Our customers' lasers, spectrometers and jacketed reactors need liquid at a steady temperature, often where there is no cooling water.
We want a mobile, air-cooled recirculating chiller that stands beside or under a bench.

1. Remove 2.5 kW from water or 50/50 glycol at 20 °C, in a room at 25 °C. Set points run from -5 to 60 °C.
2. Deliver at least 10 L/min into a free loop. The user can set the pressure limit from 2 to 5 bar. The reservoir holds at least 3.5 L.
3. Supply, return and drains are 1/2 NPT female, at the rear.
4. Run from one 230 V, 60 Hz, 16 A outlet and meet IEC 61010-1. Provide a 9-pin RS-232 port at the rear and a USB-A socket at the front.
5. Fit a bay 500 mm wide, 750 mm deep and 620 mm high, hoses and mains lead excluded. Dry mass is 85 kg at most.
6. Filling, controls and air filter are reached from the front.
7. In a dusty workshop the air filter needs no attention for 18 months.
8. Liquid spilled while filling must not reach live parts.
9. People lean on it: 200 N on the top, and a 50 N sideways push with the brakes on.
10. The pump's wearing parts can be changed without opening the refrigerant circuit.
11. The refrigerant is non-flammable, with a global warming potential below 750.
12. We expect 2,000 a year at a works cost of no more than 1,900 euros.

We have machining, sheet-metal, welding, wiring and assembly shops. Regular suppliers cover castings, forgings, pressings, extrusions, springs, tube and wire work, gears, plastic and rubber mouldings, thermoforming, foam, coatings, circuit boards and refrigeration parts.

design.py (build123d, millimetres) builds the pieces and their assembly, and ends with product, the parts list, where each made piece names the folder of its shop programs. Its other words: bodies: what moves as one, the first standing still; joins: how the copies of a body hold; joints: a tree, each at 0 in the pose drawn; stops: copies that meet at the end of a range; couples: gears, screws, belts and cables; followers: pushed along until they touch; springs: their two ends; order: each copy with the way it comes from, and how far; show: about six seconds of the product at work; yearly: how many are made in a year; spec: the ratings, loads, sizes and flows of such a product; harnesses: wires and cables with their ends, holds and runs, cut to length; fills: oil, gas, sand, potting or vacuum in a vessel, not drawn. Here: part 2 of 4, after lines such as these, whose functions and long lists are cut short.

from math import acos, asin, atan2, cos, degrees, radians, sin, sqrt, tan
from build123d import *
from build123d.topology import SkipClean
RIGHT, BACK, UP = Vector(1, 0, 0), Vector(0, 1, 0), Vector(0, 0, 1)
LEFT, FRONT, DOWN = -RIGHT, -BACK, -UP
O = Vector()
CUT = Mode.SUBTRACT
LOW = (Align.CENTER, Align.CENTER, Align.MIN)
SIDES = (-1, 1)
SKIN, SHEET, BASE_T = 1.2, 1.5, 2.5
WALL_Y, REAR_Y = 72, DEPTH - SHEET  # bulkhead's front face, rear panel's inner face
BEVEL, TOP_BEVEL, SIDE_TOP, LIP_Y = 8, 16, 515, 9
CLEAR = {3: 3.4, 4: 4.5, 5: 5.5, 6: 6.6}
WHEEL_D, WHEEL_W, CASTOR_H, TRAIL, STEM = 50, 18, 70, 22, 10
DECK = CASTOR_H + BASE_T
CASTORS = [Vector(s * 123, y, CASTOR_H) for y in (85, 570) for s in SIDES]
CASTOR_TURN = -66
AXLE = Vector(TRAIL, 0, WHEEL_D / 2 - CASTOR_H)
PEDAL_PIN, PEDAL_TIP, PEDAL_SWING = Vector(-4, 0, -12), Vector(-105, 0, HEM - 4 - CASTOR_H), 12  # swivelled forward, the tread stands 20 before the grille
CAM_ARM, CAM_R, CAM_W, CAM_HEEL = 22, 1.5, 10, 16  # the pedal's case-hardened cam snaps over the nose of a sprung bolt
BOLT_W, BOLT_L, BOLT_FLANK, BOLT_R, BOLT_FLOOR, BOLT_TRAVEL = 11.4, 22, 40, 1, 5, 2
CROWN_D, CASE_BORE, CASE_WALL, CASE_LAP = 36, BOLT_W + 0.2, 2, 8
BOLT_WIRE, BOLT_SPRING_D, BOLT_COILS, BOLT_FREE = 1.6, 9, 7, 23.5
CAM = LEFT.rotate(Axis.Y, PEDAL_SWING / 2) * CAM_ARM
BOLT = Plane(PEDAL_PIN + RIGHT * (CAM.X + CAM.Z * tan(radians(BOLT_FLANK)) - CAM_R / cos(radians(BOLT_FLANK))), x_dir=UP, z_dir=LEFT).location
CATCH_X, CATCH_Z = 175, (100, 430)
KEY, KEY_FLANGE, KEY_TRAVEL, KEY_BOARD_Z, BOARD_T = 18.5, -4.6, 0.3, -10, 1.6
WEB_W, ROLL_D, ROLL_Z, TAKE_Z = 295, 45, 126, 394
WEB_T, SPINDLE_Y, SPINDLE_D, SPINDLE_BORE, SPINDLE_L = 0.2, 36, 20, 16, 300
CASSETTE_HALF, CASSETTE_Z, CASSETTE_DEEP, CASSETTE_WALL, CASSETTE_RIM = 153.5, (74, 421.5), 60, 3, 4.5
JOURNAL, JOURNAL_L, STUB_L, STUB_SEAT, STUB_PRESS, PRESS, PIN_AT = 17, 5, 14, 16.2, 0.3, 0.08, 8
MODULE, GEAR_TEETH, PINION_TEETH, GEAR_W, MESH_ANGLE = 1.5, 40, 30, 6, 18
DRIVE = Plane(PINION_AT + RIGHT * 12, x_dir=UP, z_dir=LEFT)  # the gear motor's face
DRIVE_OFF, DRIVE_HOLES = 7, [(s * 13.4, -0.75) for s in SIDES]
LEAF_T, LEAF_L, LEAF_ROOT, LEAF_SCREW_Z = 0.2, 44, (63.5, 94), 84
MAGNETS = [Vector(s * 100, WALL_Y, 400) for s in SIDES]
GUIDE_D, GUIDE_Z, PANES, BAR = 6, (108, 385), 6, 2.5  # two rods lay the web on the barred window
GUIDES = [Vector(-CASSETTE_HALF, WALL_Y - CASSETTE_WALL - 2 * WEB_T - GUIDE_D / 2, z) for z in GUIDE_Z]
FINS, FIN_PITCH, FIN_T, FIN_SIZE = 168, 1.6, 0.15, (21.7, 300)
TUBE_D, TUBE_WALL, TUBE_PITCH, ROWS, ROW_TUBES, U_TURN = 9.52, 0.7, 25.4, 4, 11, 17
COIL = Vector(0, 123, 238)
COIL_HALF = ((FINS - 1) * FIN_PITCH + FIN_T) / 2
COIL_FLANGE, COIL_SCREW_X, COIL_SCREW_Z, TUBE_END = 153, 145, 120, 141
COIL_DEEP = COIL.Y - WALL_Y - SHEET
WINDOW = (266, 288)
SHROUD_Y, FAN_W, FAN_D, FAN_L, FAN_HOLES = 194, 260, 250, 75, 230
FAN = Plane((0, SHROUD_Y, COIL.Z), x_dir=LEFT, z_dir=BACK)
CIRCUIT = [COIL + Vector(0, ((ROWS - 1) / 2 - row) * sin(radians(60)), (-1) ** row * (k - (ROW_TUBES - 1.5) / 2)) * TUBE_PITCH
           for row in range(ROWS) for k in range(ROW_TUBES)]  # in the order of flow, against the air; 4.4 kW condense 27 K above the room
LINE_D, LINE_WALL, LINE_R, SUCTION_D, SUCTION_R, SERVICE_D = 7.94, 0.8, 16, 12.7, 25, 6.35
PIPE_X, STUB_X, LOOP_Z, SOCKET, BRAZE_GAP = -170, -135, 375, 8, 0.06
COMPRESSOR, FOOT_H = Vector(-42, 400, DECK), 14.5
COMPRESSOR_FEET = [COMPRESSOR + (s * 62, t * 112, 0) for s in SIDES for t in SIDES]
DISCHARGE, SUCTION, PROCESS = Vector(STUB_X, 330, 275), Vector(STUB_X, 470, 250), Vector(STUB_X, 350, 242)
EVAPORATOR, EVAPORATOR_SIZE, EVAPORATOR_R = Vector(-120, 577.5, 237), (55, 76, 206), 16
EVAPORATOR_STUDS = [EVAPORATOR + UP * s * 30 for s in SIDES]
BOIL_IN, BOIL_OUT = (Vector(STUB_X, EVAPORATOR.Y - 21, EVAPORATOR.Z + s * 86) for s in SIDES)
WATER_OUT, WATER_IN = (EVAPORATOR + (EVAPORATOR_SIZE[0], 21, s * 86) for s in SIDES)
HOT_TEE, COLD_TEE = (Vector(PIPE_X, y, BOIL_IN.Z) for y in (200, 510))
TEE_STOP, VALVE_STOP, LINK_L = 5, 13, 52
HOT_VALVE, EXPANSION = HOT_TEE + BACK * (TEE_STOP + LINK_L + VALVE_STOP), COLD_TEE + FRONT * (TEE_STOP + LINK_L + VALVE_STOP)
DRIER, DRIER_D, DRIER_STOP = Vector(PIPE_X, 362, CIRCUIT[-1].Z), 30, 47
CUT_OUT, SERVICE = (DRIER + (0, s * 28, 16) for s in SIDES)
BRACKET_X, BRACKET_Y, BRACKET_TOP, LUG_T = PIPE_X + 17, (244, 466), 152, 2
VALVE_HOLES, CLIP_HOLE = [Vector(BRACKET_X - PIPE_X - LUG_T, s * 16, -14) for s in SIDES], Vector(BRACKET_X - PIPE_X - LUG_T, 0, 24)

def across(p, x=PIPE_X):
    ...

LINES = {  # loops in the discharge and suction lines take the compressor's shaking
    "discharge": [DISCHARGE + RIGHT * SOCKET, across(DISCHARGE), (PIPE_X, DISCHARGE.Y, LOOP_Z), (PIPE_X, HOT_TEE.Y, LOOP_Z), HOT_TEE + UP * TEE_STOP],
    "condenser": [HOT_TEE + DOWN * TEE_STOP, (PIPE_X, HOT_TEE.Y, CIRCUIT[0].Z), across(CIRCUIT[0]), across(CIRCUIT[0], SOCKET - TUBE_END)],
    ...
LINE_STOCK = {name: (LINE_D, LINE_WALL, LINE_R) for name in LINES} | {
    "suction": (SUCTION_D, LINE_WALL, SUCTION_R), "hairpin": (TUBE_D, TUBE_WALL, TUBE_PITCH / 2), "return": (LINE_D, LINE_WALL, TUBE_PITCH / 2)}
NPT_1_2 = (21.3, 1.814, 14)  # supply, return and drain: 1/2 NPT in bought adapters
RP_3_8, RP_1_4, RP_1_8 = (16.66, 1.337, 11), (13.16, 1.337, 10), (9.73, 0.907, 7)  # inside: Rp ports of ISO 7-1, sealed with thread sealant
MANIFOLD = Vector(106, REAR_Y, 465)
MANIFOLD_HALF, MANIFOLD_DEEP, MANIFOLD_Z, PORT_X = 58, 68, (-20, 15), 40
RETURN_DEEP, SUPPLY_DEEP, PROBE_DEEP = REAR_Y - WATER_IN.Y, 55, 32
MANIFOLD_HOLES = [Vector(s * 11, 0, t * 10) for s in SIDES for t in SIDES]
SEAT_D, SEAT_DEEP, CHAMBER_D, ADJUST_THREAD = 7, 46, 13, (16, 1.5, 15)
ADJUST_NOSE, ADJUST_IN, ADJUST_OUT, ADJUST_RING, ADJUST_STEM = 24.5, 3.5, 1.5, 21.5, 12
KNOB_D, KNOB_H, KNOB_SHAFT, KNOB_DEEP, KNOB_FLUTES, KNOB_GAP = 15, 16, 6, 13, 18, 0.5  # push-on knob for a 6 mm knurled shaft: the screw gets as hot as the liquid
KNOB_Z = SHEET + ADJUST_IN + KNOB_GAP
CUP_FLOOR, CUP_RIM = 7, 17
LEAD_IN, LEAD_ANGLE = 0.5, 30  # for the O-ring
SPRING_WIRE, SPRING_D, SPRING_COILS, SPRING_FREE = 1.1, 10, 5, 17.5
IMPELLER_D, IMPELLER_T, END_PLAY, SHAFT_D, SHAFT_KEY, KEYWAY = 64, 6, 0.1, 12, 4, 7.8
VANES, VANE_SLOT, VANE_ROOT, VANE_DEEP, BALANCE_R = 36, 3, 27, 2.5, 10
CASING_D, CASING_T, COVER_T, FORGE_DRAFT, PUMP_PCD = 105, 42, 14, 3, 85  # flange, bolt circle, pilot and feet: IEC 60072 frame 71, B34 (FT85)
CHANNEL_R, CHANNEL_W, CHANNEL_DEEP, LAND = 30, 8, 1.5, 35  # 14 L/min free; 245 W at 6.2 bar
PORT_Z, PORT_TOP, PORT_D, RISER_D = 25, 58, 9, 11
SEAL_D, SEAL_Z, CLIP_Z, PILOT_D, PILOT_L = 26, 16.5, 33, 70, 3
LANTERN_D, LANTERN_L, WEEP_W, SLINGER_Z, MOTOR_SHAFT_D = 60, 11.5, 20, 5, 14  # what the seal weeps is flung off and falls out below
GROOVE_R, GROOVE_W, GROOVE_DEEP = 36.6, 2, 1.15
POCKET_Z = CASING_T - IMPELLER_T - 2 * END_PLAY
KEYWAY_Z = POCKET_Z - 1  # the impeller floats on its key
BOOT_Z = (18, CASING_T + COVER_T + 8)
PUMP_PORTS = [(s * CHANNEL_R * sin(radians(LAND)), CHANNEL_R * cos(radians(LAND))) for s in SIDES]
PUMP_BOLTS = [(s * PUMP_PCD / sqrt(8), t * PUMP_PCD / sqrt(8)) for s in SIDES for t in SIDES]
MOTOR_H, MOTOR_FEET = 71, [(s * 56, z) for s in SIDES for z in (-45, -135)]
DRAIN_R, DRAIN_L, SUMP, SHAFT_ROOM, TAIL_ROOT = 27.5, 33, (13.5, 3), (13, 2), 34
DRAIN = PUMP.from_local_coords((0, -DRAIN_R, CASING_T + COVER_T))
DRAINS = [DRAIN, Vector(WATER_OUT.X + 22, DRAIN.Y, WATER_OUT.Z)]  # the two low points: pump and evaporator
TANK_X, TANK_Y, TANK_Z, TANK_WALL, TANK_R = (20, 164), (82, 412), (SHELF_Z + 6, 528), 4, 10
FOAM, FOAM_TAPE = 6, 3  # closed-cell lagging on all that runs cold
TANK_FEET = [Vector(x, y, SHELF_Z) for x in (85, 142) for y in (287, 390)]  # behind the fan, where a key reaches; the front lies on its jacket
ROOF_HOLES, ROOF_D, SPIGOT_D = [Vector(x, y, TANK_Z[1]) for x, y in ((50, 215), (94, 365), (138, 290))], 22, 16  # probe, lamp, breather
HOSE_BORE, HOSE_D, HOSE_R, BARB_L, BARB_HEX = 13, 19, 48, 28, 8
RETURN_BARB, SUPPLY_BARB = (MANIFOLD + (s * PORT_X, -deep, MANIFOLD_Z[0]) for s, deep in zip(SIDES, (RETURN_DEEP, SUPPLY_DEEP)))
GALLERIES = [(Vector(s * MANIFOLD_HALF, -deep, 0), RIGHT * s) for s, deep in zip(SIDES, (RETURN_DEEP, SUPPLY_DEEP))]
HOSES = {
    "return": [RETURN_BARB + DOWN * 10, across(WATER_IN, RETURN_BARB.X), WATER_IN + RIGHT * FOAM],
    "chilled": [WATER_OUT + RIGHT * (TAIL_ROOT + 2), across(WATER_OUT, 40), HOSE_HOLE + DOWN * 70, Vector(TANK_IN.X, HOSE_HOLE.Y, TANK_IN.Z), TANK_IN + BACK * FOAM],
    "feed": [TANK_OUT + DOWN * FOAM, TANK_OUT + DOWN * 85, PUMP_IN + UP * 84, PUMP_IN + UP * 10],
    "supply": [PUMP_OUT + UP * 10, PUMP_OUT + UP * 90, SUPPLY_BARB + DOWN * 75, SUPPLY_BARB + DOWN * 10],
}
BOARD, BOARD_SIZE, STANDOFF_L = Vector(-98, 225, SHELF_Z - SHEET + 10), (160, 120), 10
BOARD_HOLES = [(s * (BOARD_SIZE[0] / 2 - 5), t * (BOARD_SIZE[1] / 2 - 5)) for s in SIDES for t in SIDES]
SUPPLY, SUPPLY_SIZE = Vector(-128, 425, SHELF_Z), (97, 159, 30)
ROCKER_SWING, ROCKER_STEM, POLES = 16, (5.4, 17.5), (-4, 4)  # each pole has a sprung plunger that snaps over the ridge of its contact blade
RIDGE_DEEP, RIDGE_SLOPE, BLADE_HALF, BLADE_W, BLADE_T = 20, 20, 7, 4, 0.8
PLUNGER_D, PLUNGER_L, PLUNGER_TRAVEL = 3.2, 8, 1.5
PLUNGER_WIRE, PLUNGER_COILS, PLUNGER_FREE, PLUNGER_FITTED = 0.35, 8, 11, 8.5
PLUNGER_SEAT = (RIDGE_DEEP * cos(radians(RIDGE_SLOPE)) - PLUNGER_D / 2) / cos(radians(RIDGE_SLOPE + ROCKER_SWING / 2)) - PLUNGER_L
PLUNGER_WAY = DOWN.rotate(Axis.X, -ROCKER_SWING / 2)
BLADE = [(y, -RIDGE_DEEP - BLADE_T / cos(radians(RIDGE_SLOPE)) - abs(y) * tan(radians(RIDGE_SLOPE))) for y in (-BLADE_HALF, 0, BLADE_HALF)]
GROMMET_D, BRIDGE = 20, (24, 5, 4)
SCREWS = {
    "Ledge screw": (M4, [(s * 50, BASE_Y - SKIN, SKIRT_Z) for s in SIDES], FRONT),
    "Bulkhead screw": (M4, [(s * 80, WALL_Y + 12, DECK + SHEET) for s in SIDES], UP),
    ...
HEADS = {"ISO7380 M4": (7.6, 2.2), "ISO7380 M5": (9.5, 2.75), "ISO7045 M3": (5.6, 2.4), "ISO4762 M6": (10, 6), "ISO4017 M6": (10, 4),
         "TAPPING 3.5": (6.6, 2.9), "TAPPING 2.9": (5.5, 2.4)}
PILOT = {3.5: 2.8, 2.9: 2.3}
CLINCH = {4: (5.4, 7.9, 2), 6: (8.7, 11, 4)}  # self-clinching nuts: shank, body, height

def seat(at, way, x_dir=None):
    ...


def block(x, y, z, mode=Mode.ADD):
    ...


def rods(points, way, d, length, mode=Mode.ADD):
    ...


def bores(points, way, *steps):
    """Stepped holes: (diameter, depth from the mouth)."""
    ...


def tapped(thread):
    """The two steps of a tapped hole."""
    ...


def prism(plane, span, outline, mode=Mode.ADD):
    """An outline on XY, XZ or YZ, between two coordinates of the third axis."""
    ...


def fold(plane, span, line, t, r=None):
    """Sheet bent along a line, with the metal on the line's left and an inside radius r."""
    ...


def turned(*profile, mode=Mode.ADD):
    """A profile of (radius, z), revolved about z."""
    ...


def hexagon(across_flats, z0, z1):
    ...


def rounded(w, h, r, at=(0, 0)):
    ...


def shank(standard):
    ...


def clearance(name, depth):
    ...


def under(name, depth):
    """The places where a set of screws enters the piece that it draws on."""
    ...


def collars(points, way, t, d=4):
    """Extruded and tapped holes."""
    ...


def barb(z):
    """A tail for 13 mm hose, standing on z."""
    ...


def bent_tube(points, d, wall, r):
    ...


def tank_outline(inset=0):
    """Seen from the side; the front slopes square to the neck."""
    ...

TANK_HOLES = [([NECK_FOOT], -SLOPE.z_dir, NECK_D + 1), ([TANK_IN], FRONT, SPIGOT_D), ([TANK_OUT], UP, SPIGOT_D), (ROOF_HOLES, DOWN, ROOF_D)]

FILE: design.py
def make_tank_jacket():
    seam = TANK_Y[0] + 120
    with BuildPart() as jacket:
        fold(Plane.YZ, TANK_X, [(seam - 0.1, TANK_Z[0]), *tank_outline(), (seam + 0.1, TANK_Z[0])], FOAM, TANK_R)
        for points, way, d in TANK_HOLES:
            bores(points, -way, (d + 10, FOAM))
        bores(TANK_FEET, UP, (20, FOAM))
    return jacket.part


def make_tank_pad():
    with BuildPart() as pad:
        with BuildSketch() as outline:
            Polygon(*tank_outline(-FOAM)[::-1], align=None)
            fillet(outline.vertices(), TANK_R + FOAM)
        extrude(amount=FOAM)
    return pad.part


def make_tank_foot():
    with BuildPart() as foot:
        turned((2, 0), (7, 0), (10, FOAM), (0, FOAM), (0, 5.3), (2, 5.3))
    return foot.part


def make_tank_insert(d, reach):
    """Lamp, probe or breather on its push-in grommet."""
    r = ROOF_D / 2 + 0.35  # squeezed by the hole
    with BuildPart() as insert:
        turned((0, 14), (8, 14), (9, 3), (r + 3, 3), (r + 3, 0), (r, 0), (r, -TANK_WALL), (r + 0.6, -TANK_WALL), (r - 1, -TANK_WALL - 3),
               (d / 2, -TANK_WALL - 3), (d / 2, -reach), (0, -reach))
    return insert.part


def make_breather():
    """Open to the air, so that the tank fills as fast as one pours."""
    with BuildPart() as breather:
        add(make_tank_insert(14, 8))
        bores([DOWN * 8], UP, (10, 20))
        bores([(0, -10, 8)], BACK, (7, 20))
    return breather.part


# Filter cassette
def make_cassette():
    w, h, mid, t = 2 * CASSETTE_HALF, CASSETTE_Z[1] - CASSETTE_Z[0], sum(CASSETTE_Z) / 2, CASSETTE_WALL
    rim = Plane((0, WALL_Y, COIL.Z), x_dir=LEFT, z_dir=BACK).location  # this rim enters the bulkhead's window
    pitch, sill = (WINDOW[0] - 5 + BAR) / PANES, GUIDE_Z[0] + 2 - COIL.Z + WINDOW[1] / 2
    with BuildPart() as frame:
        extrude(seat((0, WALL_Y, mid), FRONT, RIGHT) * rounded(w, h, 5), CASSETTE_DEEP, taper=-1)
        extrude(seat((0, WALL_Y - t, mid), FRONT, RIGHT) * rounded(w - 2 * t, h - 2 * t, 2.5), CASSETTE_DEEP, taper=-1, mode=CUT)
        extrude(rim * rounded(WINDOW[0] - 0.6, WINDOW[1] - 0.6, 5), CASSETTE_RIM, taper=3)
        for x in [(k - (PANES - 1) / 2) * pitch for k in range(PANES)]:
            extrude(rim * Pos(x, 0, CASSETTE_RIM) * rounded(pitch - BAR, WINDOW[1] - 5, 3), -CASSETTE_RIM, taper=1, mode=CUT)
            extrude(rim * Pos(x, sill / 2) * rounded(pitch - BAR - 1, WINDOW[1] - 6 - sill, 3), -t, taper=1, mode=CUT)
        bores([p + LEFT for p in GUIDES], RIGHT, (GUIDE_D + 0.1, w + 2))
        bores(SCREWS["Condenser screw"][1], FRONT, (9.5, t))
        rods([p + FRONT * t for p in MAGNETS], FRONT, 16, 2.5)
        bores(MAGNETS, FRONT, (12.1, 3))
        bosses, way = under("Tensioner screw", LEAF_T)
        with Locations(*[seat(p, way) for p in bosses]):
            Cone(3, 3.1, WALL_Y - t - LEAF_ROOT[0], align=LOW)
        bores(bosses, way, (PILOT[2.9], WALL_Y - LEAF_ROOT[0]))
        bores([(-w, SPINDLE_Y, z) for z in (ROLL_Z, TAKE_Z)], RIGHT, (JOURNAL + 0.4, 2 * w))
    return frame.part


def make_spindle():
    with BuildPart() as spindle:
        rods([O], UP, SPINDLE_D, SPINDLE_L)
        bores([O], UP, (SPINDLE_BORE, SPINDLE_L), (STUB_SEAT, STUB_L + 1))
        bores([UP * SPINDLE_L], DOWN, (STUB_SEAT, STUB_L + 1))  # both seats are reamed
        bores([(-SPINDLE_D / 2, 0, PIN_AT)], RIGHT, (3, SPINDLE_D))
    return spindle.part


def stub(head_d, head_t):
    """A hollow journal whose fluted end presses into the spindle."""
    r, end = (STUB_SEAT + STUB_PRESS) / 2, JOURNAL_L + STUB_L
    turned((5.9, -head_t), (head_d / 2, -head_t), (head_d / 2, 0), (JOURNAL / 2, 0), (JOURNAL / 2 - 0.06, JOURNAL_L), (r, JOURNAL_L), (r, JOURNAL_L + 6), (r - 0.35, end), (5.6, end))
    with Locations((0, 0, JOURNAL_L)), PolarLocations(r + 1.2, 18):
        Cone(1.55, 1.75, STUB_L, align=LOW, mode=CUT)


def make_spindle_plug():
    with BuildPart() as plug:
        stub(23, 2)
    return plug.part


def teeth(count):
    """Involute teeth at 20 degrees, the first on +x, with a rim and a web at z = 0."""
    pitch = MODULE * count / 2
    base, root, tip = pitch * cos(radians(20)), pitch - 1.25 * MODULE, pitch + MODULE

    def flank(r):
        return 90 / count - degrees(0.12 / pitch) + degrees(tan(radians(20)) - radians(20) - tan(acos(base / r)) + acos(base / r))

    radii = [max(base, root) + (tip - max(base, root)) * k / 3 for k in range(4)]
    with BuildSketch() as wheel:
        with BuildLine():
            for k in range(count):
                a, b = ([Vector(r, 0).rotate(Axis.Z, 360 * k / count + s * flank(r)) for r in radii] for s in SIDES)
                feet = [p.normalized() * (root - 0.01) for p in (a[0], b[0], a[0].rotate(Axis.Z, 360 / count))]
                Line(feet[0], a[0])
                Spline(*a)
                Line(a[-1], b[-1])
                Spline(*b)
                Polyline(b[0], *feet[1:])
        make_face()
    prism(Plane.XY, (-GEAR_W, 0), wheel.sketch)
    turned((root - 2.5, -GEAR_W), (root - 2.7, -2.5), (0, -2.5), (0, -GEAR_W), mode=CUT)


def make_gear(drilled=True):
    with BuildPart() as gear:
        teeth(GEAR_TEETH)
        bores([O], DOWN, (11.8, 2.5))
        stub(23, 2.5)
        if drilled:
            bores([(-SPINDLE_D / 2, 0, JOURNAL_L + PIN_AT)], RIGHT, (3, SPINDLE_D))
    return gear.part


def make_pinion():
    with BuildPart() as pinion:
        teeth(PINION_TEETH)
        turned((0, -2.5), (5.5, -2.5), (5.3, -9), (0, -9))
        with BuildSketch() as bore:  # for the motor's 6 mm D shaft
            Circle(2.9)
            with Locations((0, -4.4)):
                Rectangle(6, 4, mode=CUT)
        prism(Plane.XY, (-9, 0), bore.sketch, CUT)
    return pinion.part


def make_roll():
    with BuildPart() as roll:
        Cylinder(ROLL_D / 2 - WEB_T, WEB_W)
        Cylinder(SPINDLE_D / 2 + 0.03, WEB_W, mode=CUT)
    return roll.part


def make_web():
    """The length that is in use: off the back of the roll, round both guide rods, and once round the upper spindle."""
    low, high, r0, r1 = Vector(SPINDLE_Y, ROLL_Z), Vector(SPINDLE_Y, TAKE_Z), ROLL_D / 2 - WEB_T, SPINDLE_D / 2
    wheels = [(low, -r0 - WEB_T), *[(Vector(p.Y, p.Z), GUIDE_D / 2) for p in GUIDES], (high, -r1 - WEB_T)]  # a negative radius is passed clockwise

    def side(out):
        points = []
        for (a, ra), (b, rb) in zip(wheels, wheels[1:]):
            normal = (b - a).normalized().rotate(Axis.Z, degrees(acos((rb - ra) / (b - a).length)))
            points += [a - normal * (ra + out), b - normal * (rb + out)]
        return points

    sides = side(0.02), side(WEB_T - 0.02)
    with BuildPart() as web:
        with BuildSketch() as section:
            with Locations(low):
                Circle(r0 + WEB_T)
                Circle(r0, mode=CUT)
                with Locations((4, 0)):
                    Rectangle(ROLL_D, ROLL_D, align=(Align.MIN, Align.CENTER), mode=Mode.INTERSECT)
            with Locations(high):
                Circle(r1 + WEB_T)
                Circle(r1, mode=CUT)
            with BuildLine():
                for p in sides:
                    for k in (0, 2, 4):
                        Line(p[k], p[k + 1])
                    for k in (1, 3):
                        TangentArc(p[k], p[k + 1], tangent=p[k] - p[k - 1])
                for k in (0, -1):
                    Line(sides[0][k], sides[1][k])
            make_face()
        prism(Plane.YZ, (-WEB_W / 2, WEB_W / 2), section.sketch)
    return web.part


def make_tensioner():
    root = Vector(LEAF_ROOT[0] - LEAF_T, LEAF_ROOT[1])
    to_roll = Vector(SPINDLE_Y, ROLL_Z) - root
    way = to_roll.normalized().rotate(Axis.Z, degrees(asin(ROLL_D / 2 / to_roll.length)))
    with BuildPart() as leaf:
        fold(Plane.YZ, (-140, 140), [root + way * LEAF_L, root, (root.X, LEAF_SCREW_Z - 5)], LEAF_T, 5 * LEAF_T)
        clearance("Tensioner screw", LEAF_T)
        with BuildSketch(Plane(Plane.YZ.from_local_coords(root + way * 19), x_dir=RIGHT, z_dir=(0, way.Y, -way.X))) as windows:
            with GridLocations(55, 0, 5, 1):
                RectangleRounded(40, 22, 4)
        extrude(windows.sketch, 1, both=True, mode=CUT)
    return leaf.part


def make_drive_bracket():
    x, y, z = DRIVE.origin.X - SHEET, WALL_Y + SHEET, DRIVE.origin.Z
    with BuildPart() as bracket:
        fold(Plane.XY, (436, 460), [(x, y + 38), (x, y), (x + 38, y)], SHEET)
        block((x, x + SHEET), (y + 2 * SHEET, y + 38), (z - 20, 436))
        bores([DRIVE.origin], LEFT, (12.4, SHEET))
        clearance("Drive screw", SHEET)
        collars(*under("Drive bracket screw", SHEET), SHEET)
    return bracket.part


def make_gear_motor():
    with BuildPart() as motor:
        rods([(0, DRIVE_OFF, 0)], DOWN, 37, 26.5)
        rods([(0, DRIVE_OFF, 0)], DOWN, 34.5, 57.3)
        rods([O], UP, 12, 6)
        bores([(0, 0, 6)], DOWN, (6.1, 12))
        bores(DRIVE_HOLES, DOWN, (3, 3.2))
    return motor.part


def make_gear_motor_shaft():
    with BuildPart() as shaft:
        rods([(0, 0, -5.9)], UP, 6, 26.9)
        block((-3, 3), (2.5, 3), (9, 21), CUT)
    return shaft.part


# Condenser and fan
TUBE_HOLES = [(p.Y - COIL.Y, p.Z - COIL.Z) for p in CIRCUIT]
FIN_ROWS = [seat((-COIL_HALF, p.Y, COIL.Z), RIGHT, BACK * (-1) ** k) for k, p in enumerate(CIRCUIT[::ROW_TUBES])]  # a pack to a row, every other one turned over
FIN_HOLES = [(0, z) for _, z in TUBE_HOLES[:ROW_TUBES]]


def make_fin_pack():
    with BuildPart() as pack:
        with Locations(*[(0, 0, k * FIN_PITCH) for k in range(FINS)]):
            Box(*FIN_SIZE, FIN_T, align=LOW)
        rods(FIN_HOLES, UP, TUBE_D + 2 * FIN_T, 2 * COIL_HALF)  # collars
        bores(FIN_HOLES, UP, (TUBE_D, 2 * COIL_HALF))
    return pack.part


def make_end_plate(s=1):
    with BuildPart() as plate:
        fold(Plane.XY, (-FIN_SIZE[1] / 2, FIN_SIZE[1] / 2),
             [(COIL_FLANGE, COIL_DEEP), (COIL_HALF, COIL_DEEP), (COIL_HALF, -COIL_DEEP), (COIL_FLANGE, -COIL_DEEP)], SHEET)
        bores([(COIL_HALF, y, z) for y, z in TUBE_HOLES], RIGHT, (TUBE_D, SHEET))
        for k in SIDES:
            collars([(COIL_SCREW_X, k * COIL_DEEP, t * COIL_SCREW_Z) for t in SIDES], FRONT * k, SHEET)
    return plate.part if s > 0 else mirror(plate.part, Plane.YZ)


def make_line(name):
    return bent_tube(LINES[name], *LINE_STOCK[name])


def make_shroud():
    """Its roof and floor reach over the fins to the bulkhead, so that the fan draws only through the filter."""
    y, half, high = COIL.Y + COIL_DEEP, COIL_HALF + SHEET, FIN_SIZE[1] / 2 + SHEET + 0.2
    hat = [(COIL_FLANGE, y + SHEET), (half, y + SHEET), (half, SHROUD_Y)]
    with BuildPart() as shroud:
        fold(Plane.XY, (COIL.Z - high + 2 * SHEET, COIL.Z + high - 2 * SHEET), hat + [(-x, y) for x, y in hat[::-1]], SHEET)
        fold(Plane.YZ, (2 * SHEET - half, half - 2 * SHEET),
             [(y - 5, COIL.Z - high), (SHROUD_Y, COIL.Z - high), (SHROUD_Y, COIL.Z + high), (y - 5, COIL.Z + high)], SHEET)
        for s in SIDES:
            block((-half, half), (WALL_Y + SHEET + 0.3, y), (COIL.Z + s * high, COIL.Z + s * (high - SHEET)))
        bores([FAN.origin], FRONT, (FAN_D - 6, SHEET))
        bores(*under("Fan screw", 4), (CLINCH[4][0], SHEET))
        clearance("Shroud screw", SHEET)
    return shroud.part


def make_fan():
    with BuildPart() as fan:
        prism(Plane.XY, (0, 4), rounded(FAN_W, FAN_W, 10))
        rods([O], UP, FAN_D + 6, FAN_L)
        bores([O], UP, (FAN_D, FAN_L))
        with Locations((0, 0, FAN_L - 5)), PolarLocations(0, 2, 45, 180):
            Box(FAN_D + 2, 8, 5, align=LOW)
        for r in range(55, 120, 10):  # finger guard
            turned((r, FAN_L - 2), (r + 2, FAN_L - 2), (r + 2, FAN_L), (r, FAN_L))
        rods([(0, 0, FAN_L)], DOWN, 92, 14)
        rods([(0, 0, FAN_L)], DOWN, 12, 55)
        with GridLocations(FAN_HOLES, FAN_HOLES, 2, 2):
            Cylinder(CLEAR[4] / 2, 4, align=LOW, mode=CUT)
    return fan.part


def make_fan_rotor():
    with BuildPart() as rotor:
        with PolarLocations(80, 5), Locations(Location((0, 0, 34), (-30, 0, 0))):
            Box(90, 84, 2)
        Cylinder(FAN_D / 2 - 3, FAN_L, align=LOW, mode=Mode.INTERSECT)
        rods([(0, 0, 8)], UP, 100, FAN_L - 22.2)
        bores([(0, 0, FAN_L)], DOWN, (12.1, 55.1))
    return rotor.part


# Refrigeration units
def sockets(points, way, reach, d=LINE_D):
    """Copper stubs with a brazing socket at each point, reaching back into their unit."""
    rods(points, -way, d + 3, reach)
    bores(points, -way, (d + BRAZE_GAP, SOCKET), (d - 2 * LINE_WALL, reach))


def make_compressor():
    with BuildPart() as shell:
        prism(Plane.XY, (FOOT_H, FOOT_H + 3), rounded(156, 256, 16))
        bores([p - COMPRESSOR + UP * FOOT_H for p in COMPRESSOR_FEET], UP, (16, 3))
        block((50, 115), (-60, 20), (160, 220))  # terminals, start relay, capacitors and overload
        for inset, mode in ((0, Mode.ADD), (3, CUT)):
            with BuildPart(mode=mode) as pot:
                prism(Plane.XY, (FOOT_H + 1 + inset, 248 - inset), rounded(156 - 2 * inset, 230 - 2 * inset, 76 - inset))
                fillet(pot.edges().filter_by(Plane.XY), 40 - inset)
        prism(Plane.XY, (FOOT_H + 3, 215), rounded(100, 150, 45))  # motor and pump
        sockets([DISCHARGE - COMPRESSOR], LEFT, 32)
        sockets([SUCTION - COMPRESSOR], LEFT, 32, SUCTION_D)
        sockets([PROCESS - COMPRESSOR], LEFT, 32, SERVICE_D)
    return shell.part


def make_compressor_grommet():
    with BuildPart() as grommet:
        turned((3.3, 0), (13, 0), (15, FOOT_H / 2), (13, FOOT_H), (8, FOOT_H), (8, FOOT_H + 3), (11, FOOT_H + 3), (9, 24), (3.3, 24))
    return grommet.part


def evaporator_band(gap):
    return rounded(EVAPORATOR_SIZE[1] + 2 * gap, EVAPORATOR_SIZE[2] + 2 * gap, EVAPORATOR_R + gap)


def make_evaporator():
    thick = EVAPORATOR_SIZE[0]
    with BuildPart() as pack:
        prism(Plane.YZ, (0, thick), evaporator_band(0))
        rods([p - EVAPORATOR for p in EVAPORATOR_STUDS], LEFT, 6, 12)
        for p, root in ((WATER_IN, 3), (WATER_OUT, TAIL_ROOT)):
            add(seat(p - EVAPORATOR, RIGHT) * make_tail(root))
        rods([DRAINS[1] - EVAPORATOR], FRONT, 19, 11)
        bores([DRAINS[1] - EVAPORATOR], FRONT, tapped(RP_1_4)[0], (8, DRAIN.Y - WATER_OUT.Y))
        for y in (BOIL_IN.Y, WATER_IN.Y):
            prism(Plane.YZ, (5, thick - 5), rounded(24, 196, 11, (y - EVAPORATOR.Y, 0)), CUT)
        bores([p - EVAPORATOR for p in (WATER_IN, WATER_OUT)], LEFT, (10, 5))
        sockets([BOIL_IN - EVAPORATOR], LEFT, 20)
        sockets([BOIL_OUT - EVAPORATOR], LEFT, 20, SUCTION_D)
    return pack.part


def make_tail(root):
    with BuildPart() as tail:
        rods([O], UP, 22, root)
        barb(root)
        bores([O], UP, (10, root + BARB_L))
    return tail.part


def make_evaporator_jacket():
    with BuildPart() as jacket:
        prism(Plane.YZ, (0, EVAPORATOR_SIZE[0]), evaporator_band(FOAM))
        prism(Plane.YZ, (0, EVAPORATOR_SIZE[0]), evaporator_band(0), CUT)
    return jacket.part


def make_evaporator_pad(s):
    """The left one is squeezed over the bracket."""
    holes = [([WATER_IN, WATER_OUT], 22)] if s > 0 else [([BOIL_IN, *EVAPORATOR_STUDS], 12), ([BOIL_OUT], 16)]
    with BuildPart() as pad:
        extrude(evaporator_band(FOAM), FOAM)
        for points, d in holes:
            bores([(p.Y - EVAPORATOR.Y, p.Z - EVAPORATOR.Z) for p in points], UP, (d, FOAM))
    return pad.part


def lagging(points, d, r, windows, t=FOAM):
    """Foam tube over a pipe or hose, cut open at each window: its place, width and length."""
    with BuildPart() as foam:
        add(bent_tube(points, d + 2 * t, t - 0.05, r))
        for place, w, length in windows:
            with Locations(place):
                Box(d + FOAM, w, length, align=(Align.MIN, Align.CENTER, Align.CENTER), mode=CUT)
    return foam.part


def make_suction_lagging():
    return lagging([BOIL_OUT, *LINES["suction"][1:-1], SUCTION], SUCTION_D, SUCTION_R, [(SUCTION_SENSOR, 6, 21)])


def make_inlet_lagging():
    return lagging([EXPANSION + BACK * (VALVE_STOP + SOCKET), across(BOIL_IN), BOIL_IN], LINE_D, LINE_R, [(BOIL_SENSOR, 6, 21), (seat(COLD_TEE, BACK, UP), 10, 10)], FOAM_TAPE)


def make_valve_bracket():
    with BuildPart() as bracket:
        fold(Plane.XZ, BRACKET_Y, [(BRACKET_X, BRACKET_TOP), (BRACKET_X, DECK), (BRACKET_X + 26, DECK)], BASE_T)
        clearance("Valve bracket screw", BASE_T)
        bores(*under("Valve screw", LUG_T), (4, BASE_T))
    return bracket.part


def make_evaporator_bracket():
    x, y, z = EVAPORATOR
    with BuildPart() as bracket:
        fold(Plane.XY, (z - 50, z + 50), [(x, y - 18), (x, REAR_Y), (x - 30, REAR_Y)], SHEET)
        bores(EVAPORATOR_STUDS, LEFT, (CLEAR[6], SHEET))
        collars(*under("Evaporator screw", SHEET), SHEET)
    return bracket.part


def make_tee():
    reach = TEE_STOP + SOCKET
    with BuildPart() as tee:
        rods([DOWN * reach], UP, LINE_D + 1.8, 2 * reach)
        rods([O], RIGHT, LINE_D + 1.6, reach)
        for way in (UP, DOWN, RIGHT):
            bores([way * reach], -way, (LINE_D + BRAZE_GAP, SOCKET), (6.2 if way.Z else 6, reach))
    return tee.part


def make_valve(inlet):
    """A brazed valve with its coil on top and a mounting lug."""
    lug = VALVE_HOLES[0].X
    with BuildPart() as valve:
        Box(20, 20, 20)
        block((10, lug), (-8, 8), (-8, 4))
        block((lug, lug + LUG_T), (-22, 22), (-20, 4))
        bores(VALVE_HOLES, RIGHT, (CLEAR[4], LUG_T))
        turned((0, 10), (7, 10), (7, 16), (15, 16), (15, 50), (6, 54), (0, 54))
        for way in (inlet, BACK):
            sockets([way * (VALVE_STOP + SOCKET)], way, VALVE_STOP + SOCKET)
        Box(9, 9, 9, mode=CUT)
    return valve.part


def make_drier():
    with BuildPart() as drier:
        rods([FRONT * 38], BACK, DRIER_D, 76)
        fillet(drier.edges().filter_by(GeomType.CIRCLE), 8)
        for way in (FRONT, BACK):
            sockets([way * (DRIER_STOP + SOCKET)], way, DRIER_STOP + SOCKET)
        sockets([p - DRIER + UP * SOCKET for p in (CUT_OUT, SERVICE)], UP, 16 + SOCKET, SERVICE_D)
    return drier.part


def make_drier_clip():
    x, z = CLIP_HOLE.X, CLIP_HOLE.Z
    with BuildPart() as clip:
        rods([FRONT * 6], BACK, DRIER_D + 1.2, 12)
        block((x, x + 0.5), (-6, 6), (1, z))
        block((x, x + LUG_T), (-6, 6), (z - 6, z + 6))  # both ends and their washer plates
        bores([FRONT * 6], BACK, (DRIER_D, 12))
        bores([CLIP_HOLE], RIGHT, (CLEAR[4], LUG_T))
    return clip.part


def make_access_valve():
    """1/4 inch flare of SAE J513 under its cap: the circuit is purged, evacuated, charged and gauged through two of these."""
    with BuildPart() as valve:
        turned((0, 0), (SERVICE_D / 2, 0), (SERVICE_D / 2, 20), (5.5, 20), (5.5, 30), (7, 30), (7, 41), (6, 42), (0, 42))
        hexagon(12, 20, 26)
        bores([O], UP, (SERVICE_D - 2 * LINE_WALL, 26))  # up to the core
    return valve.part


def make_cut_out():
    with BuildPart() as switch:
        turned((0, 0), (SERVICE_D / 2, 0), (SERVICE_D / 2, 26), (11, 28), (11, 50), (7, 56), (0, 56))
    return switch.part


def make_pipe_sensor(d):
    with BuildPart() as clip:
        rods([DOWN * 8], UP, d + 1.2, 16)
        rods([(d / 2 + 3, 0, -10)], UP, 5.6, 20)
        bores([DOWN * 10], UP, (d, 20))
        block((-d, 0), (0.6 - d / 2, d / 2 - 0.6), (-10, 10), CUT)
    return clip.part


# Pump
def channel(z, deep):
    """The ring channel, broken at the top by the land between outlet and inlet."""
    with BuildSketch() as ring:
        SlotArc(CenterArc((0, 0), CHANNEL_R, 90 + LAND, 360 - 2 * LAND, mode=Mode.PRIVATE), CHANNEL_W)
    prism(Plane.XY, (z, z + deep), ring.sketch, CUT)


def forging(ported, z0, z1, top):
    """The forged outline of casing or cover, full size at z = top."""
    grow = (z1 - top) * tan(radians(FORGE_DRAFT))
    with BuildPart() as blank:
        with BuildSketch(Plane.XY.offset(z1)) as outline:
            Circle(CASING_D / 2 + grow)
            if ported:
                with Locations((0, PORT_TOP / 2)):
                    RectangleRounded(62 + 2 * grow, PORT_TOP + 2 * grow, 4 + grow)
                fillet(outline.vertices().filter_by_position(Axis.Y, 40, 50), 4 - grow)
        extrude(amount=z0 - z1, taper=FORGE_DRAFT)
    return blank.part


def make_casing():
    with BuildPart() as casing:
        add(forging(True, 0, CASING_T, CASING_T))
        bores([(0, 0, CASING_T)], DOWN, (IMPELLER_D + 0.4, CASING_T - POCKET_Z), (SEAL_D, CASING_T - SEAL_Z), (SHAFT_D + 2, CASING_T))
        bores([O], UP, (PILOT_D, PILOT_L), (LANTERN_D, LANTERN_L))
        block((-WEEP_W / 2, WEEP_W / 2), (-CASING_D, 0), (0, LANTERN_L), CUT)
        channel(POCKET_Z - CHANNEL_DEEP, CASING_T)
        bores([(x, y, CASING_T) for x, y in PUMP_PORTS], DOWN, (PORT_D, CASING_T - PORT_Z + 7))
        bores([(x, PORT_TOP, PORT_Z) for x, _ in PUMP_PORTS], FRONT, *tapped(RP_3_8), (RISER_D, PORT_TOP - PUMP_PORTS[0][1]))
        turned(*[(GROOVE_R + s * GROOVE_W / 2, CASING_T - z) for s, z in ((-1, 0), (1, 0), (1, GROOVE_DEEP), (-1, GROOVE_DEEP))], mode=CUT)
        bores(PUMP_BOLTS, UP, (CLEAR[6], CASING_T))
    return casing.part

def make_cover():
    with BuildPart() as cover:
        add(forging(False, -COVER_T, 0, 0))
        channel(-CHANNEL_DEEP, CHANNEL_DEEP)
        bores([(0, -DRAIN_R, 0)], DOWN, SUMP, (RP_1_4[0], COVER_T))
        bores([O], DOWN, SHAFT_ROOM)
        bores(PUMP_BOLTS, DOWN, (CLEAR[6], COVER_T))
    return cover.part


def make_pump_boot():
    """It stops short of the weep slot, and pulls off through the hatch."""
    r, top = CASING_D / 2, BOOT_Z[1] + FOAM
    with BuildPart() as boot:
        turned((r + 0.2, BOOT_Z[0]), (r + FOAM + 0.2, BOOT_Z[0]), (r + FOAM - 0.8, top - 3), (r + FOAM - 4, top), (0, top), (0, BOOT_Z[1]), (r - 0.8, BOOT_Z[1]))
        prism(Plane.XZ, (0, CASING_D), [(-31.6, BOOT_Z[0]), (31.6, BOOT_Z[0]), (31, CASING_T), (-31, CASING_T)], CUT)
        bores([(0, -DRAIN_R, BOOT_Z[1])], UP, (31, FOAM))
    return boot.part


def make_impeller():
    with BuildPart() as impeller:
        Cylinder(IMPELLER_D / 2, IMPELLER_T, align=LOW)
        for z in (0, IMPELLER_T - VANE_DEEP):
            with BuildSketch(Plane.XY.offset(z)):
                with PolarLocations(VANE_ROOT + 4, VANES):
                    SlotCenterToCenter(8, VANE_SLOT)
            extrude(amount=VANE_DEEP, mode=CUT)
        with PolarLocations(BALANCE_R, 3, 60):
            Cylinder(1.5, IMPELLER_T, align=LOW, mode=CUT)
        bores([O], UP, (SHAFT_D + 0.05, IMPELLER_T))
        block((0, KEYWAY), (-SHAFT_KEY / 2, SHAFT_KEY / 2), (0, IMPELLER_T), CUT)  # keyway, DIN 6885
    return impeller.part


def make_motor():
    with BuildPart() as motor:
        turned((0, PILOT_L - 0.5), (PILOT_D / 2 - 0.03, PILOT_L - 0.5), (PILOT_D / 2 - 0.03, 0), (CASING_D / 2, 0), (CASING_D / 2, -14),
               (63, -22), (63, -170), (65, -170), (65, -200), (55, -212), (0, -212))
        block((-65, 65), (-MOTOR_H, 7 - MOTOR_H), (-147, -33))
        block((-30, 30), (-MOTOR_H, -50), (-147, -33))
        block((-35, 35), (50, 100), (-125, -50))  # terminals and run capacitor
        bores([(x, -MOTOR_H, z) for x, z in MOTOR_FEET], BACK, (7, 7))
        bores(PUMP_BOLTS, DOWN, (6, 14))
        bores([(0, 0, PILOT_L)], DOWN, (MOTOR_SHAFT_D + 0.06, 60))
    return motor.part


def make_motor_shaft():
    with BuildPart() as shaft:
        rods([(0, 0, SLINGER_Z)], DOWN, MOTOR_SHAFT_D, 59.9 - PILOT_L + SLINGER_Z)
        rods([O], UP, SHAFT_D, CASING_T - 0.5)
        block((3.5, 7), (-SHAFT_KEY / 2, SHAFT_KEY / 2), (KEYWAY_Z, CASING_T), CUT)
        turned((5.75, CLIP_Z), (7, CLIP_Z), (7, CLIP_Z + 1.1), (5.75, CLIP_Z + 1.1), mode=CUT)  # circlip groove, DIN 471
    return shaft.part


def make_shaft_key():
    with BuildPart() as key:
        block((3.5, 3.5 + SHAFT_KEY), (-SHAFT_KEY / 2, SHAFT_KEY / 2), (0, IMPELLER_T + 1))
    return key.part


def make_ring(outer, inner, length):
    with BuildPart() as ring:
        turned((inner / 2, 0), (outer / 2, 0), (outer / 2, length), (inner / 2, length))
    return ring.part


def make_o_ring(bore, cord):
    with BuildPart() as ring:
        Torus((bore + cord) / 2, cord / 2)
    return ring.part


def make_circlip():
    with BuildPart() as clip:
        turned((5.75, 0), (7.5, 0), (7.5, 1), (5.75, 1))
        block((-1.65, 1.65), (-8, 0), (0, 1), CUT)
    return clip.part


def make_adapter(male, length, bore):
    """From a port of the manifold or the pump to 1/2 NPT female."""
    d, _, deep = male
    with BuildPart() as adapter:
        hexagon(27, 3, length)
        rods([UP * 3], DOWN, d, deep + 1)
        bores([UP * length], DOWN, (NPT_1_2[0], NPT_1_2[2]), (bore, length + deep))
    return adapter.part


def make_plug(thread, proud):
    with BuildPart() as plug:
        rods([UP * proud], DOWN, thread[0], proud + thread[2] - 3)
        prism(Plane.XY, (proud, proud + 8), rounded(thread[0] * 2 / 3, thread[0] * 2 / 3, 1))
    return plug.part


# Manifold: (mouths, way, thread, plain steps)
MANIFOLD_BORES = [
    ([(-PORT_X, 0, 0)], FRONT, RP_3_8, [(12, RETURN_DEEP + 6)]),
    ([(PORT_X, 0, 0)], FRONT, RP_3_8, [(12, SUPPLY_DEEP + 6)]),
    ([O], FRONT, ADJUST_THREAD, [(CHAMBER_D, SEAT_DEEP), (SEAT_D, SUPPLY_DEEP)]),
    (MANIFOLD_HOLES, FRONT, (5, 0.8, 10), []),
    *[([at], -way, RP_1_4, [(8, MANIFOLD_HALF + 4)]) for at, way in GALLERIES],
    ([RETURN_BARB - MANIFOLD, SUPPLY_BARB - MANIFOLD], UP, RP_3_8, [(10, -MANIFOLD_Z[0])]),
    ([(PORT_X, -y, MANIFOLD_Z[1]) for y in (PROBE_DEEP, SUPPLY_DEEP)], DOWN, RP_1_8, [(6, MANIFOLD_Z[1])]),
]


def make_manifold():
    with BuildPart() as manifold:
        block((-MANIFOLD_HALF, MANIFOLD_HALF), (-MANIFOLD_DEEP, 0), MANIFOLD_Z)
        for points, way, thread, steps in MANIFOLD_BORES:
            bores(points, way, *tapped(thread), *steps)
        with Locations(seat(FRONT * tapped(ADJUST_THREAD)[1][1], FRONT)):
            Cone(CHAMBER_D / 2 + LEAD_IN, CHAMBER_D / 2 - LEAD_IN, 2 * LEAD_IN / tan(radians(LEAD_ANGLE)), align=LOW, mode=CUT)
    return manifold.part


BOOT_HOLES = [([(p.X - MANIFOLD.X, p.Y - MANIFOLD.Y, 0) for p in (RETURN_BARB, SUPPLY_BARB)], DOWN, 22), ([(PORT_X, -y, 0) for y in (PROBE_DEEP, SUPPLY_DEEP)], UP, 16.5)]


def manifold_room(out):
    """Round the block and its two plugs."""
    with BuildPart() as room:
        mouth = rounded(2 * (MANIFOLD_HALF + 11 + out), MANIFOLD_Z[1] - MANIFOLD_Z[0] + 2 * (1 + out), 1 + out, (0, sum(MANIFOLD_Z) / 2))
        extrude(Plane.XZ * mouth, MANIFOLD_DEEP + out, taper=1)
    return room.part


def make_manifold_boot():
    with BuildPart() as boot:
        add(manifold_room(FOAM))
        add(manifold_room(0), mode=CUT)
        for points, way, d in BOOT_HOLES:
            bores(points, way, (d, 40))
    return boot.part


POPPET = [(SEAT_D / 2 - 1.5, -1.5), (SEAT_D / 2 + 1, 1), (SEAT_D / 2 + 1, 5), (CHAMBER_D / 2 - 0.1, 5), (CHAMBER_D / 2 - 0.1, CUP_RIM)]


def make_poppet():
    with BuildPart() as poppet:
        turned((0, POPPET[0][1]), *POPPET, (0, CUP_RIM))
        bores([UP * CUP_RIM], DOWN, (SPRING_D + 0.4, CUP_RIM - CUP_FLOOR))
        bores([(-CHAMBER_D / 2, 0, CUP_FLOOR + 2)], RIGHT, (2, CHAMBER_D))  # vents the spring's room
    return poppet.part


# Screwed in, its shoulder meets the floor of the tapped hole; backed out, its thread meets the rear panel
SHOULDER = ADJUST_IN - tapped(ADJUST_THREAD)[1][1]
ADJUSTER = [(CHAMBER_D / 2 - 0.55, -ADJUST_NOSE), (CHAMBER_D / 2 - 0.05, 0.5 - ADJUST_NOSE), (CHAMBER_D / 2 - 0.05, SHOULDER - 0.9), (7, SHOULDER), (7, -11),
            (ADJUST_THREAD[0] / 2, -10), (ADJUST_THREAD[0] / 2, -ADJUST_OUT)]
STEM_STEP, STEM_END = KNOB_Z - KNOB_GAP, KNOB_Z + KNOB_DEEP - KNOB_GAP
KNOB_STEM = [(ADJUST_STEM / 2, -ADJUST_OUT), (ADJUST_STEM / 2, STEM_STEP), (KNOB_SHAFT / 2, STEM_STEP), (KNOB_SHAFT / 2, STEM_END - 1), (KNOB_SHAFT / 2 - 0.5, STEM_END)]
RING_GROOVE = (10.6, -1 - ADJUST_RING, 1 - ADJUST_RING)


def make_adjuster():
    with BuildPart() as screw:
        turned((0, -ADJUST_NOSE), *ADJUSTER, *KNOB_STEM, (0, STEM_END))
        d, z0, z1 = RING_GROOVE
        turned((d / 2, z0), (9, z0), (9, z1), (d / 2, z1), mode=CUT)
    return screw.part


def make_knob():
    with BuildPart() as knob:
        turned((0, 0), (KNOB_D / 2, 0), (KNOB_D / 2, KNOB_H - 1), (KNOB_D / 2 - 0.8, KNOB_H), (0, KNOB_H))
        with Locations(UP * 3), PolarLocations(KNOB_D / 2 + 0.25, KNOB_FLUTES):
            Cylinder(0.9, KNOB_H, align=LOW, mode=CUT)
        bores([O], UP, (12, 2.5), (KNOB_SHAFT, KNOB_DEEP))  # the bore is toothed and bites on the knurl
    return knob.part


def make_barb():
    with BuildPart() as fitting:
        rods([UP], DOWN, RP_3_8[0], RP_3_8[2] - 1)
        hexagon(19, 1, BARB_HEX)
        barb(BARB_HEX)
        bores([DOWN * RP_3_8[2]], UP, (10, 50))
    return fitting.part


def make_sensor(d, height, tip):
    with BuildPart() as sensor:
        rods([UP], DOWN, RP_1_8[0], RP_1_8[2] - 0.5)
        hexagon(14, 1, 7)
        rods([UP * 7], UP, d, height - 7)
        rods([O], DOWN, 4, tip)
    return sensor.part


def make_hose(name):
    return bent_tube(HOSES[name], HOSE_D, (HOSE_D - HOSE_BORE) / 2, HOSE_R)


def make_hose_lagging(name):
    return lagging(HOSES[name], HOSE_D, HOSE_R, [(place, 16, 9) for place in hose_ends(name)])


def make_hose_clamp():
    with BuildPart() as clamp:
        Cylinder(HOSE_D / 2 + 0.4, 9)
        rods([(HOSE_D / 2 + 3.5, -8, 0)], BACK, 8, 16)  # the worm's housing
        bores([(HOSE_D / 2 + 3.5, -8, 0)], BACK, (6.6, 16))
        Cylinder(HOSE_D / 2 - 0.3, 9, mode=CUT)
    return clamp.part


# Castors
def make_castor_head():
    with BuildPart() as head:
        turned((0, 15), (4, 15), (STEM / 2, 14), (STEM / 2, 0), (16, 0), (18, -2), (18, -4), (6, -4), (6, -6.4), (8.5, -6.4), (8.5, -8.4), (0, -8.4))
    return head.part


def make_castor_fork():
    with BuildPart() as fork:
        rods([DOWN * 4.2], DOWN, CROWN_D, 2)
        with BuildSketch() as leg:
            with Locations((5, -5.2)):
                Rectangle(36, 2)
            with Locations((AXLE.X, AXLE.Z)):
                Circle(8)
            make_hull()
        for s in SIDES:
            prism(Plane.XZ, (s * 11, s * 13), leg.sketch)
            rods([AXLE + BACK * s * 13], BACK * s, 10, 2.4)
        rods([AXLE + FRONT * 11], BACK, 6, 22)
        rods([PEDAL_PIN + FRONT * 11], BACK, 3, 22)
        bores([O], DOWN, (12.2, 7))
    return fork.part


def make_castor_wheel():
    with BuildPart() as wheel:
        with Locations(seat(AXLE, BACK)):
            Cylinder(WHEEL_D / 2, WHEEL_W)
            fillet(wheel.edges().filter_by(GeomType.CIRCLE), 3.5)
            Cylinder(18.5, WHEEL_W, mode=CUT)
            Cylinder(18.5, WHEEL_W / 2)
            Cylinder(7, 21.6)
            Cylinder(3.1, 22, mode=CUT)
    return wheel.part


def make_castor_pedal():
    """On the leading side, cranked to pass under the hem."""
    pin, to_axle = Vector(PEDAL_PIN.X, PEDAL_PIN.Z), AXLE - PEDAL_PIN
    shoe = degrees(atan2(to_axle.Z, to_axle.X) - asin(WHEEL_D / 2 / to_axle.length)) - PEDAL_SWING
    with BuildPart() as pedal:
        fold(Plane.XZ, (-10.8, 10.8), [(PEDAL_TIP.X, PEDAL_TIP.Z), pin + Vector(39, 0).rotate(Axis.Z, shoe), pin], 3, 1.5)
        rods([PEDAL_PIN + FRONT * 10.8], BACK, 7, 21.6)
        with BuildSketch() as cam:
            Polygon(pin, pin + (-CAM_HEEL, CASE_BORE / 2 - CAM_R), pin + (CAM.X, CAM.Z), pin + Vector(8, -2).rotate(Axis.Z, shoe), align=None)
            offset(amount=CAM_R)
        prism(Plane.XZ, (-CAM_W / 2, CAM_W / 2), cam.sketch)
        bores([PEDAL_PIN + FRONT * 11], BACK, (3.1, 22))
    return pedal.part


def make_castor_latch_case():
    """Its roof is flush with the fork's crown."""
    nose, inner, outer = BOLT.position, CASE_BORE / 2, CASE_BORE / 2 + CASE_WALL
    back, lap = nose.X - BOLT_L - BOLT_TRAVEL - CASE_WALL, CASE_LAP - CROWN_D / 2
    cheek = [(back, outer), (back, -outer), (nose.X - 2, -outer), (lap, inner - CASE_WALL), (lap, outer)]
    with BuildPart() as case:
        prism(Plane.XZ, (-outer, outer), [(x, nose.Z + z) for x, z in cheek])
        block((back + CASE_WALL, lap), (-inner, inner), (nose.Z - inner, nose.Z + inner), CUT)
        bores([UP * (nose.Z + inner)], UP, (CROWN_D, CASE_WALL))
    return case.part


def make_castor_latch_bolt():
    half = BOLT_W / 2
    shoulder = half * tan(radians(BOLT_FLANK))
    with BuildPart() as bolt:
        prism(Plane.XZ, (-half, half), [(0, 0), (half, shoulder), (half, BOLT_L), (-half, BOLT_L), (-half, shoulder)])
        fillet(bolt.edges().sort_by(Axis.Z)[0], BOLT_R)
        bores([UP * BOLT_FLOOR], UP, (BOLT_SPRING_D + 0.5, BOLT_L))
    return bolt.part


# Electrics
def make_control_board():
    with BuildPart() as board:
        with BuildSketch():
            RectangleRounded(*BOARD_SIZE, 3)
            with Locations(*BOARD_HOLES):
                Circle(1.6, mode=CUT)
        extrude(amount=BOARD_T)
    return board.part


def make_power_supply():
    w, length, h = (n / k for n, k in zip(SUPPLY_SIZE, (2, 2, 1)))
    with BuildPart() as supply:
        block((-w, w), (-length, length - 17), (0, h))
        block((-36, 36), (length - 17, length), (0, 18))  # screw terminals
        bores([Vector(p) - SUPPLY for p in under("Supply screw", SHEET)[0]], UP, (3, 3.2))
    return supply.part


def make_relay():
    with BuildPart() as relay:
        block((-17, 17), (-25, 25), (0, 30))
        block((-7, 7), (-35, 35), (0, 2))
        bores([(0, s * 30, 0) for s in SIDES], UP, (CLEAR[4], 2))
    return relay.part


def snap_in(w, h, deep):
    """The rim, body and catches of a unit that snaps into a w x h cut-out."""
    block((-w / 2 - 2, w / 2 + 2), (-h / 2 - 2, h / 2 + 2), (0, 2))
    block((0.1 - w / 2, w / 2 - 0.1), (0.1 - h / 2, h / 2 - 0.1), (-deep, 0))
    prism(Plane.XZ, (-3, 3), [(-w / 2 - 0.5, -SHEET), (w / 2 + 0.5, -SHEET), (w / 2 - 0.1, -7), (0.1 - w / 2, -7)])


def make_inlet():
    """IEC 60320 C20."""
    with BuildPart() as inlet:
        snap_in(32, 24, 24)
        prism(Plane.XY, (-18, 2), rounded(29, 21, 3.5), CUT)
        with Locations((-6.5, -4, -18), (6.5, -4, -18), (0, 4, -18)):
            Box(5, 2, 15, align=LOW)
    return inlet.part


def make_breaker():
    with BuildPart() as breaker:
        snap_in(22, 30, 40)
        block((-8, 8), (-12.5, 12.5), (-6, 2), CUT)
        block((-8, 8), (8, 12.5), (-6, -3.4))
        block((-8, 8), (-12.5, -8), (-6, -3.4))
        prism(Plane.YZ, (-8, 8), [(-8, 0), (-8, BLADE[0][1]), *BLADE, (8, BLADE[0][1]), (8, 0)], CUT)
        fillet(breaker.edges().filter_by(Axis.X).sort_by_distance((0, *BLADE[1]))[0], BLADE_T)
        rods([(-8, 0, 0)], RIGHT, 2, 16)
    return breaker.part


def make_rocker():
    with BuildPart() as rocker:
        prism(Plane.YZ, (-7.8, 7.8), [(-11, -0.4), (-4, -2.2), (11, -3.4), (11, 3), (0, 4.5), (-11, 6.5)])
        rods([RIGHT * x for x in POLES], PLUNGER_WAY, *ROCKER_STEM)
        bores([RIGHT * x + PLUNGER_WAY * (PLUNGER_SEAT - PLUNGER_FITTED) for x in POLES], PLUNGER_WAY, (PLUNGER_D + 0.2, ROCKER_STEM[1]))
        bores([(-8, 0, 0)], RIGHT, (2.1, 16))
    return rocker.part


def make_breaker_plunger():
    with BuildPart() as plunger:
        rods([O], UP, PLUNGER_D, PLUNGER_L)
        with Locations(UP * PLUNGER_L):
            Sphere(PLUNGER_D / 2)
    return plunger.part


def make_breaker_blade():
    with BuildPart() as blade:
        fold(Plane.YZ, (-BLADE_W / 2, BLADE_W / 2), BLADE, BLADE_T)
    return blade.part


def make_serial_socket():
    with BuildPart() as socket:
        snap_in(24, 12, 14)
        prism(Plane.XY, (2, 8), [(-8.2, 4), (8.2, 4), (7, -4), (-7, -4)])  # 9-pin D-sub
    return socket.part


def make_grommet():
    r = GROMMET_D / 2
    with BuildPart() as grommet:
        turned((7.5, -2), (r + 2.5, -2), (r + 2.5, 0), (r, 0), (r, SHEET), (r + 0.6, SHEET), (r - 1, SHEET + 3), (7.5, SHEET + 3))
    return grommet.part


# Standard fasteners
def make_screw(standard):
    (d, length), (head, high) = shank(standard), HEADS[standard.split("x")[0]]
    with BuildPart() as screw:
        turned((0, 0), (d / 2, 0), (d / 2, 0.15 * d - length), (0.35 * d, -length), (0, -length))
        if "4017" in standard:
            hexagon(head, 0, high)
        else:
            crown = 0.9 if "4762" in standard else 0.55
            turned((0, 0), (head / 2, 0), (head / 2, high * crown ** 2), (head * crown / 2, high), (0, high))
            with BuildSketch(Plane.XY.offset(high)):
                RegularPolygon(0.3 * d, 6, major_radius=False)
            extrude(amount=-high / 2, mode=CUT)
    return screw.part


def make_nut(d, across_flats, high):
    with BuildPart() as nut:
        hexagon(across_flats, 0, high)
        bores([O], UP, (d, high))
    return nut.part


def make_flange_nut():
    with BuildPart() as nut:
        turned((0, 0), (10.9, 0), (10.9, 1.5), (7, 3), (0, 3))
        hexagon(15, 0, 10)
        bores([O], UP, (STEM, 10))
    return nut.part


def make_clinch_nut(d):
    neck, body, high = CLINCH[d]
    with BuildPart() as nut:
        turned((d / 2, -0.9), (neck / 2, -0.9), (neck / 2, 0), (body / 2, 0), (body / 2, high), (d / 2, high))
    return nut.part


def make_pin(d, length):
    with BuildPart() as pin:
        rods([O], UP, d, length)
    return pin.part


# Places
def pairs(first):
    """Hairpins join the tubes on the right, return bends on the left."""
    return [seat(a, b - a, RIGHT) for a, b in zip(CIRCUIT[first::2], CIRCUIT[first + 1::2])]


def hose_ends(*names):
    ends = [(a, (b - a).normalized()) for name in names for a, b in (HOSES[name][:2], HOSES[name][:-3:-1])]
    return [seat(a + way * 13, way, UP if abs(way.Z) < 0.5 else FRONT) for a, way in ends]


CASTOR_PLACES = [Location(p, (0, 0, CASTOR_TURN)) for p in CASTORS]
BOLTS = [p * BOLT for p in CASTOR_PLACES[:2]]
CATCHES = [seat((s * CATCH_X, LIP_Y, z), FRONT) for s in SIDES for z in CATCH_Z]
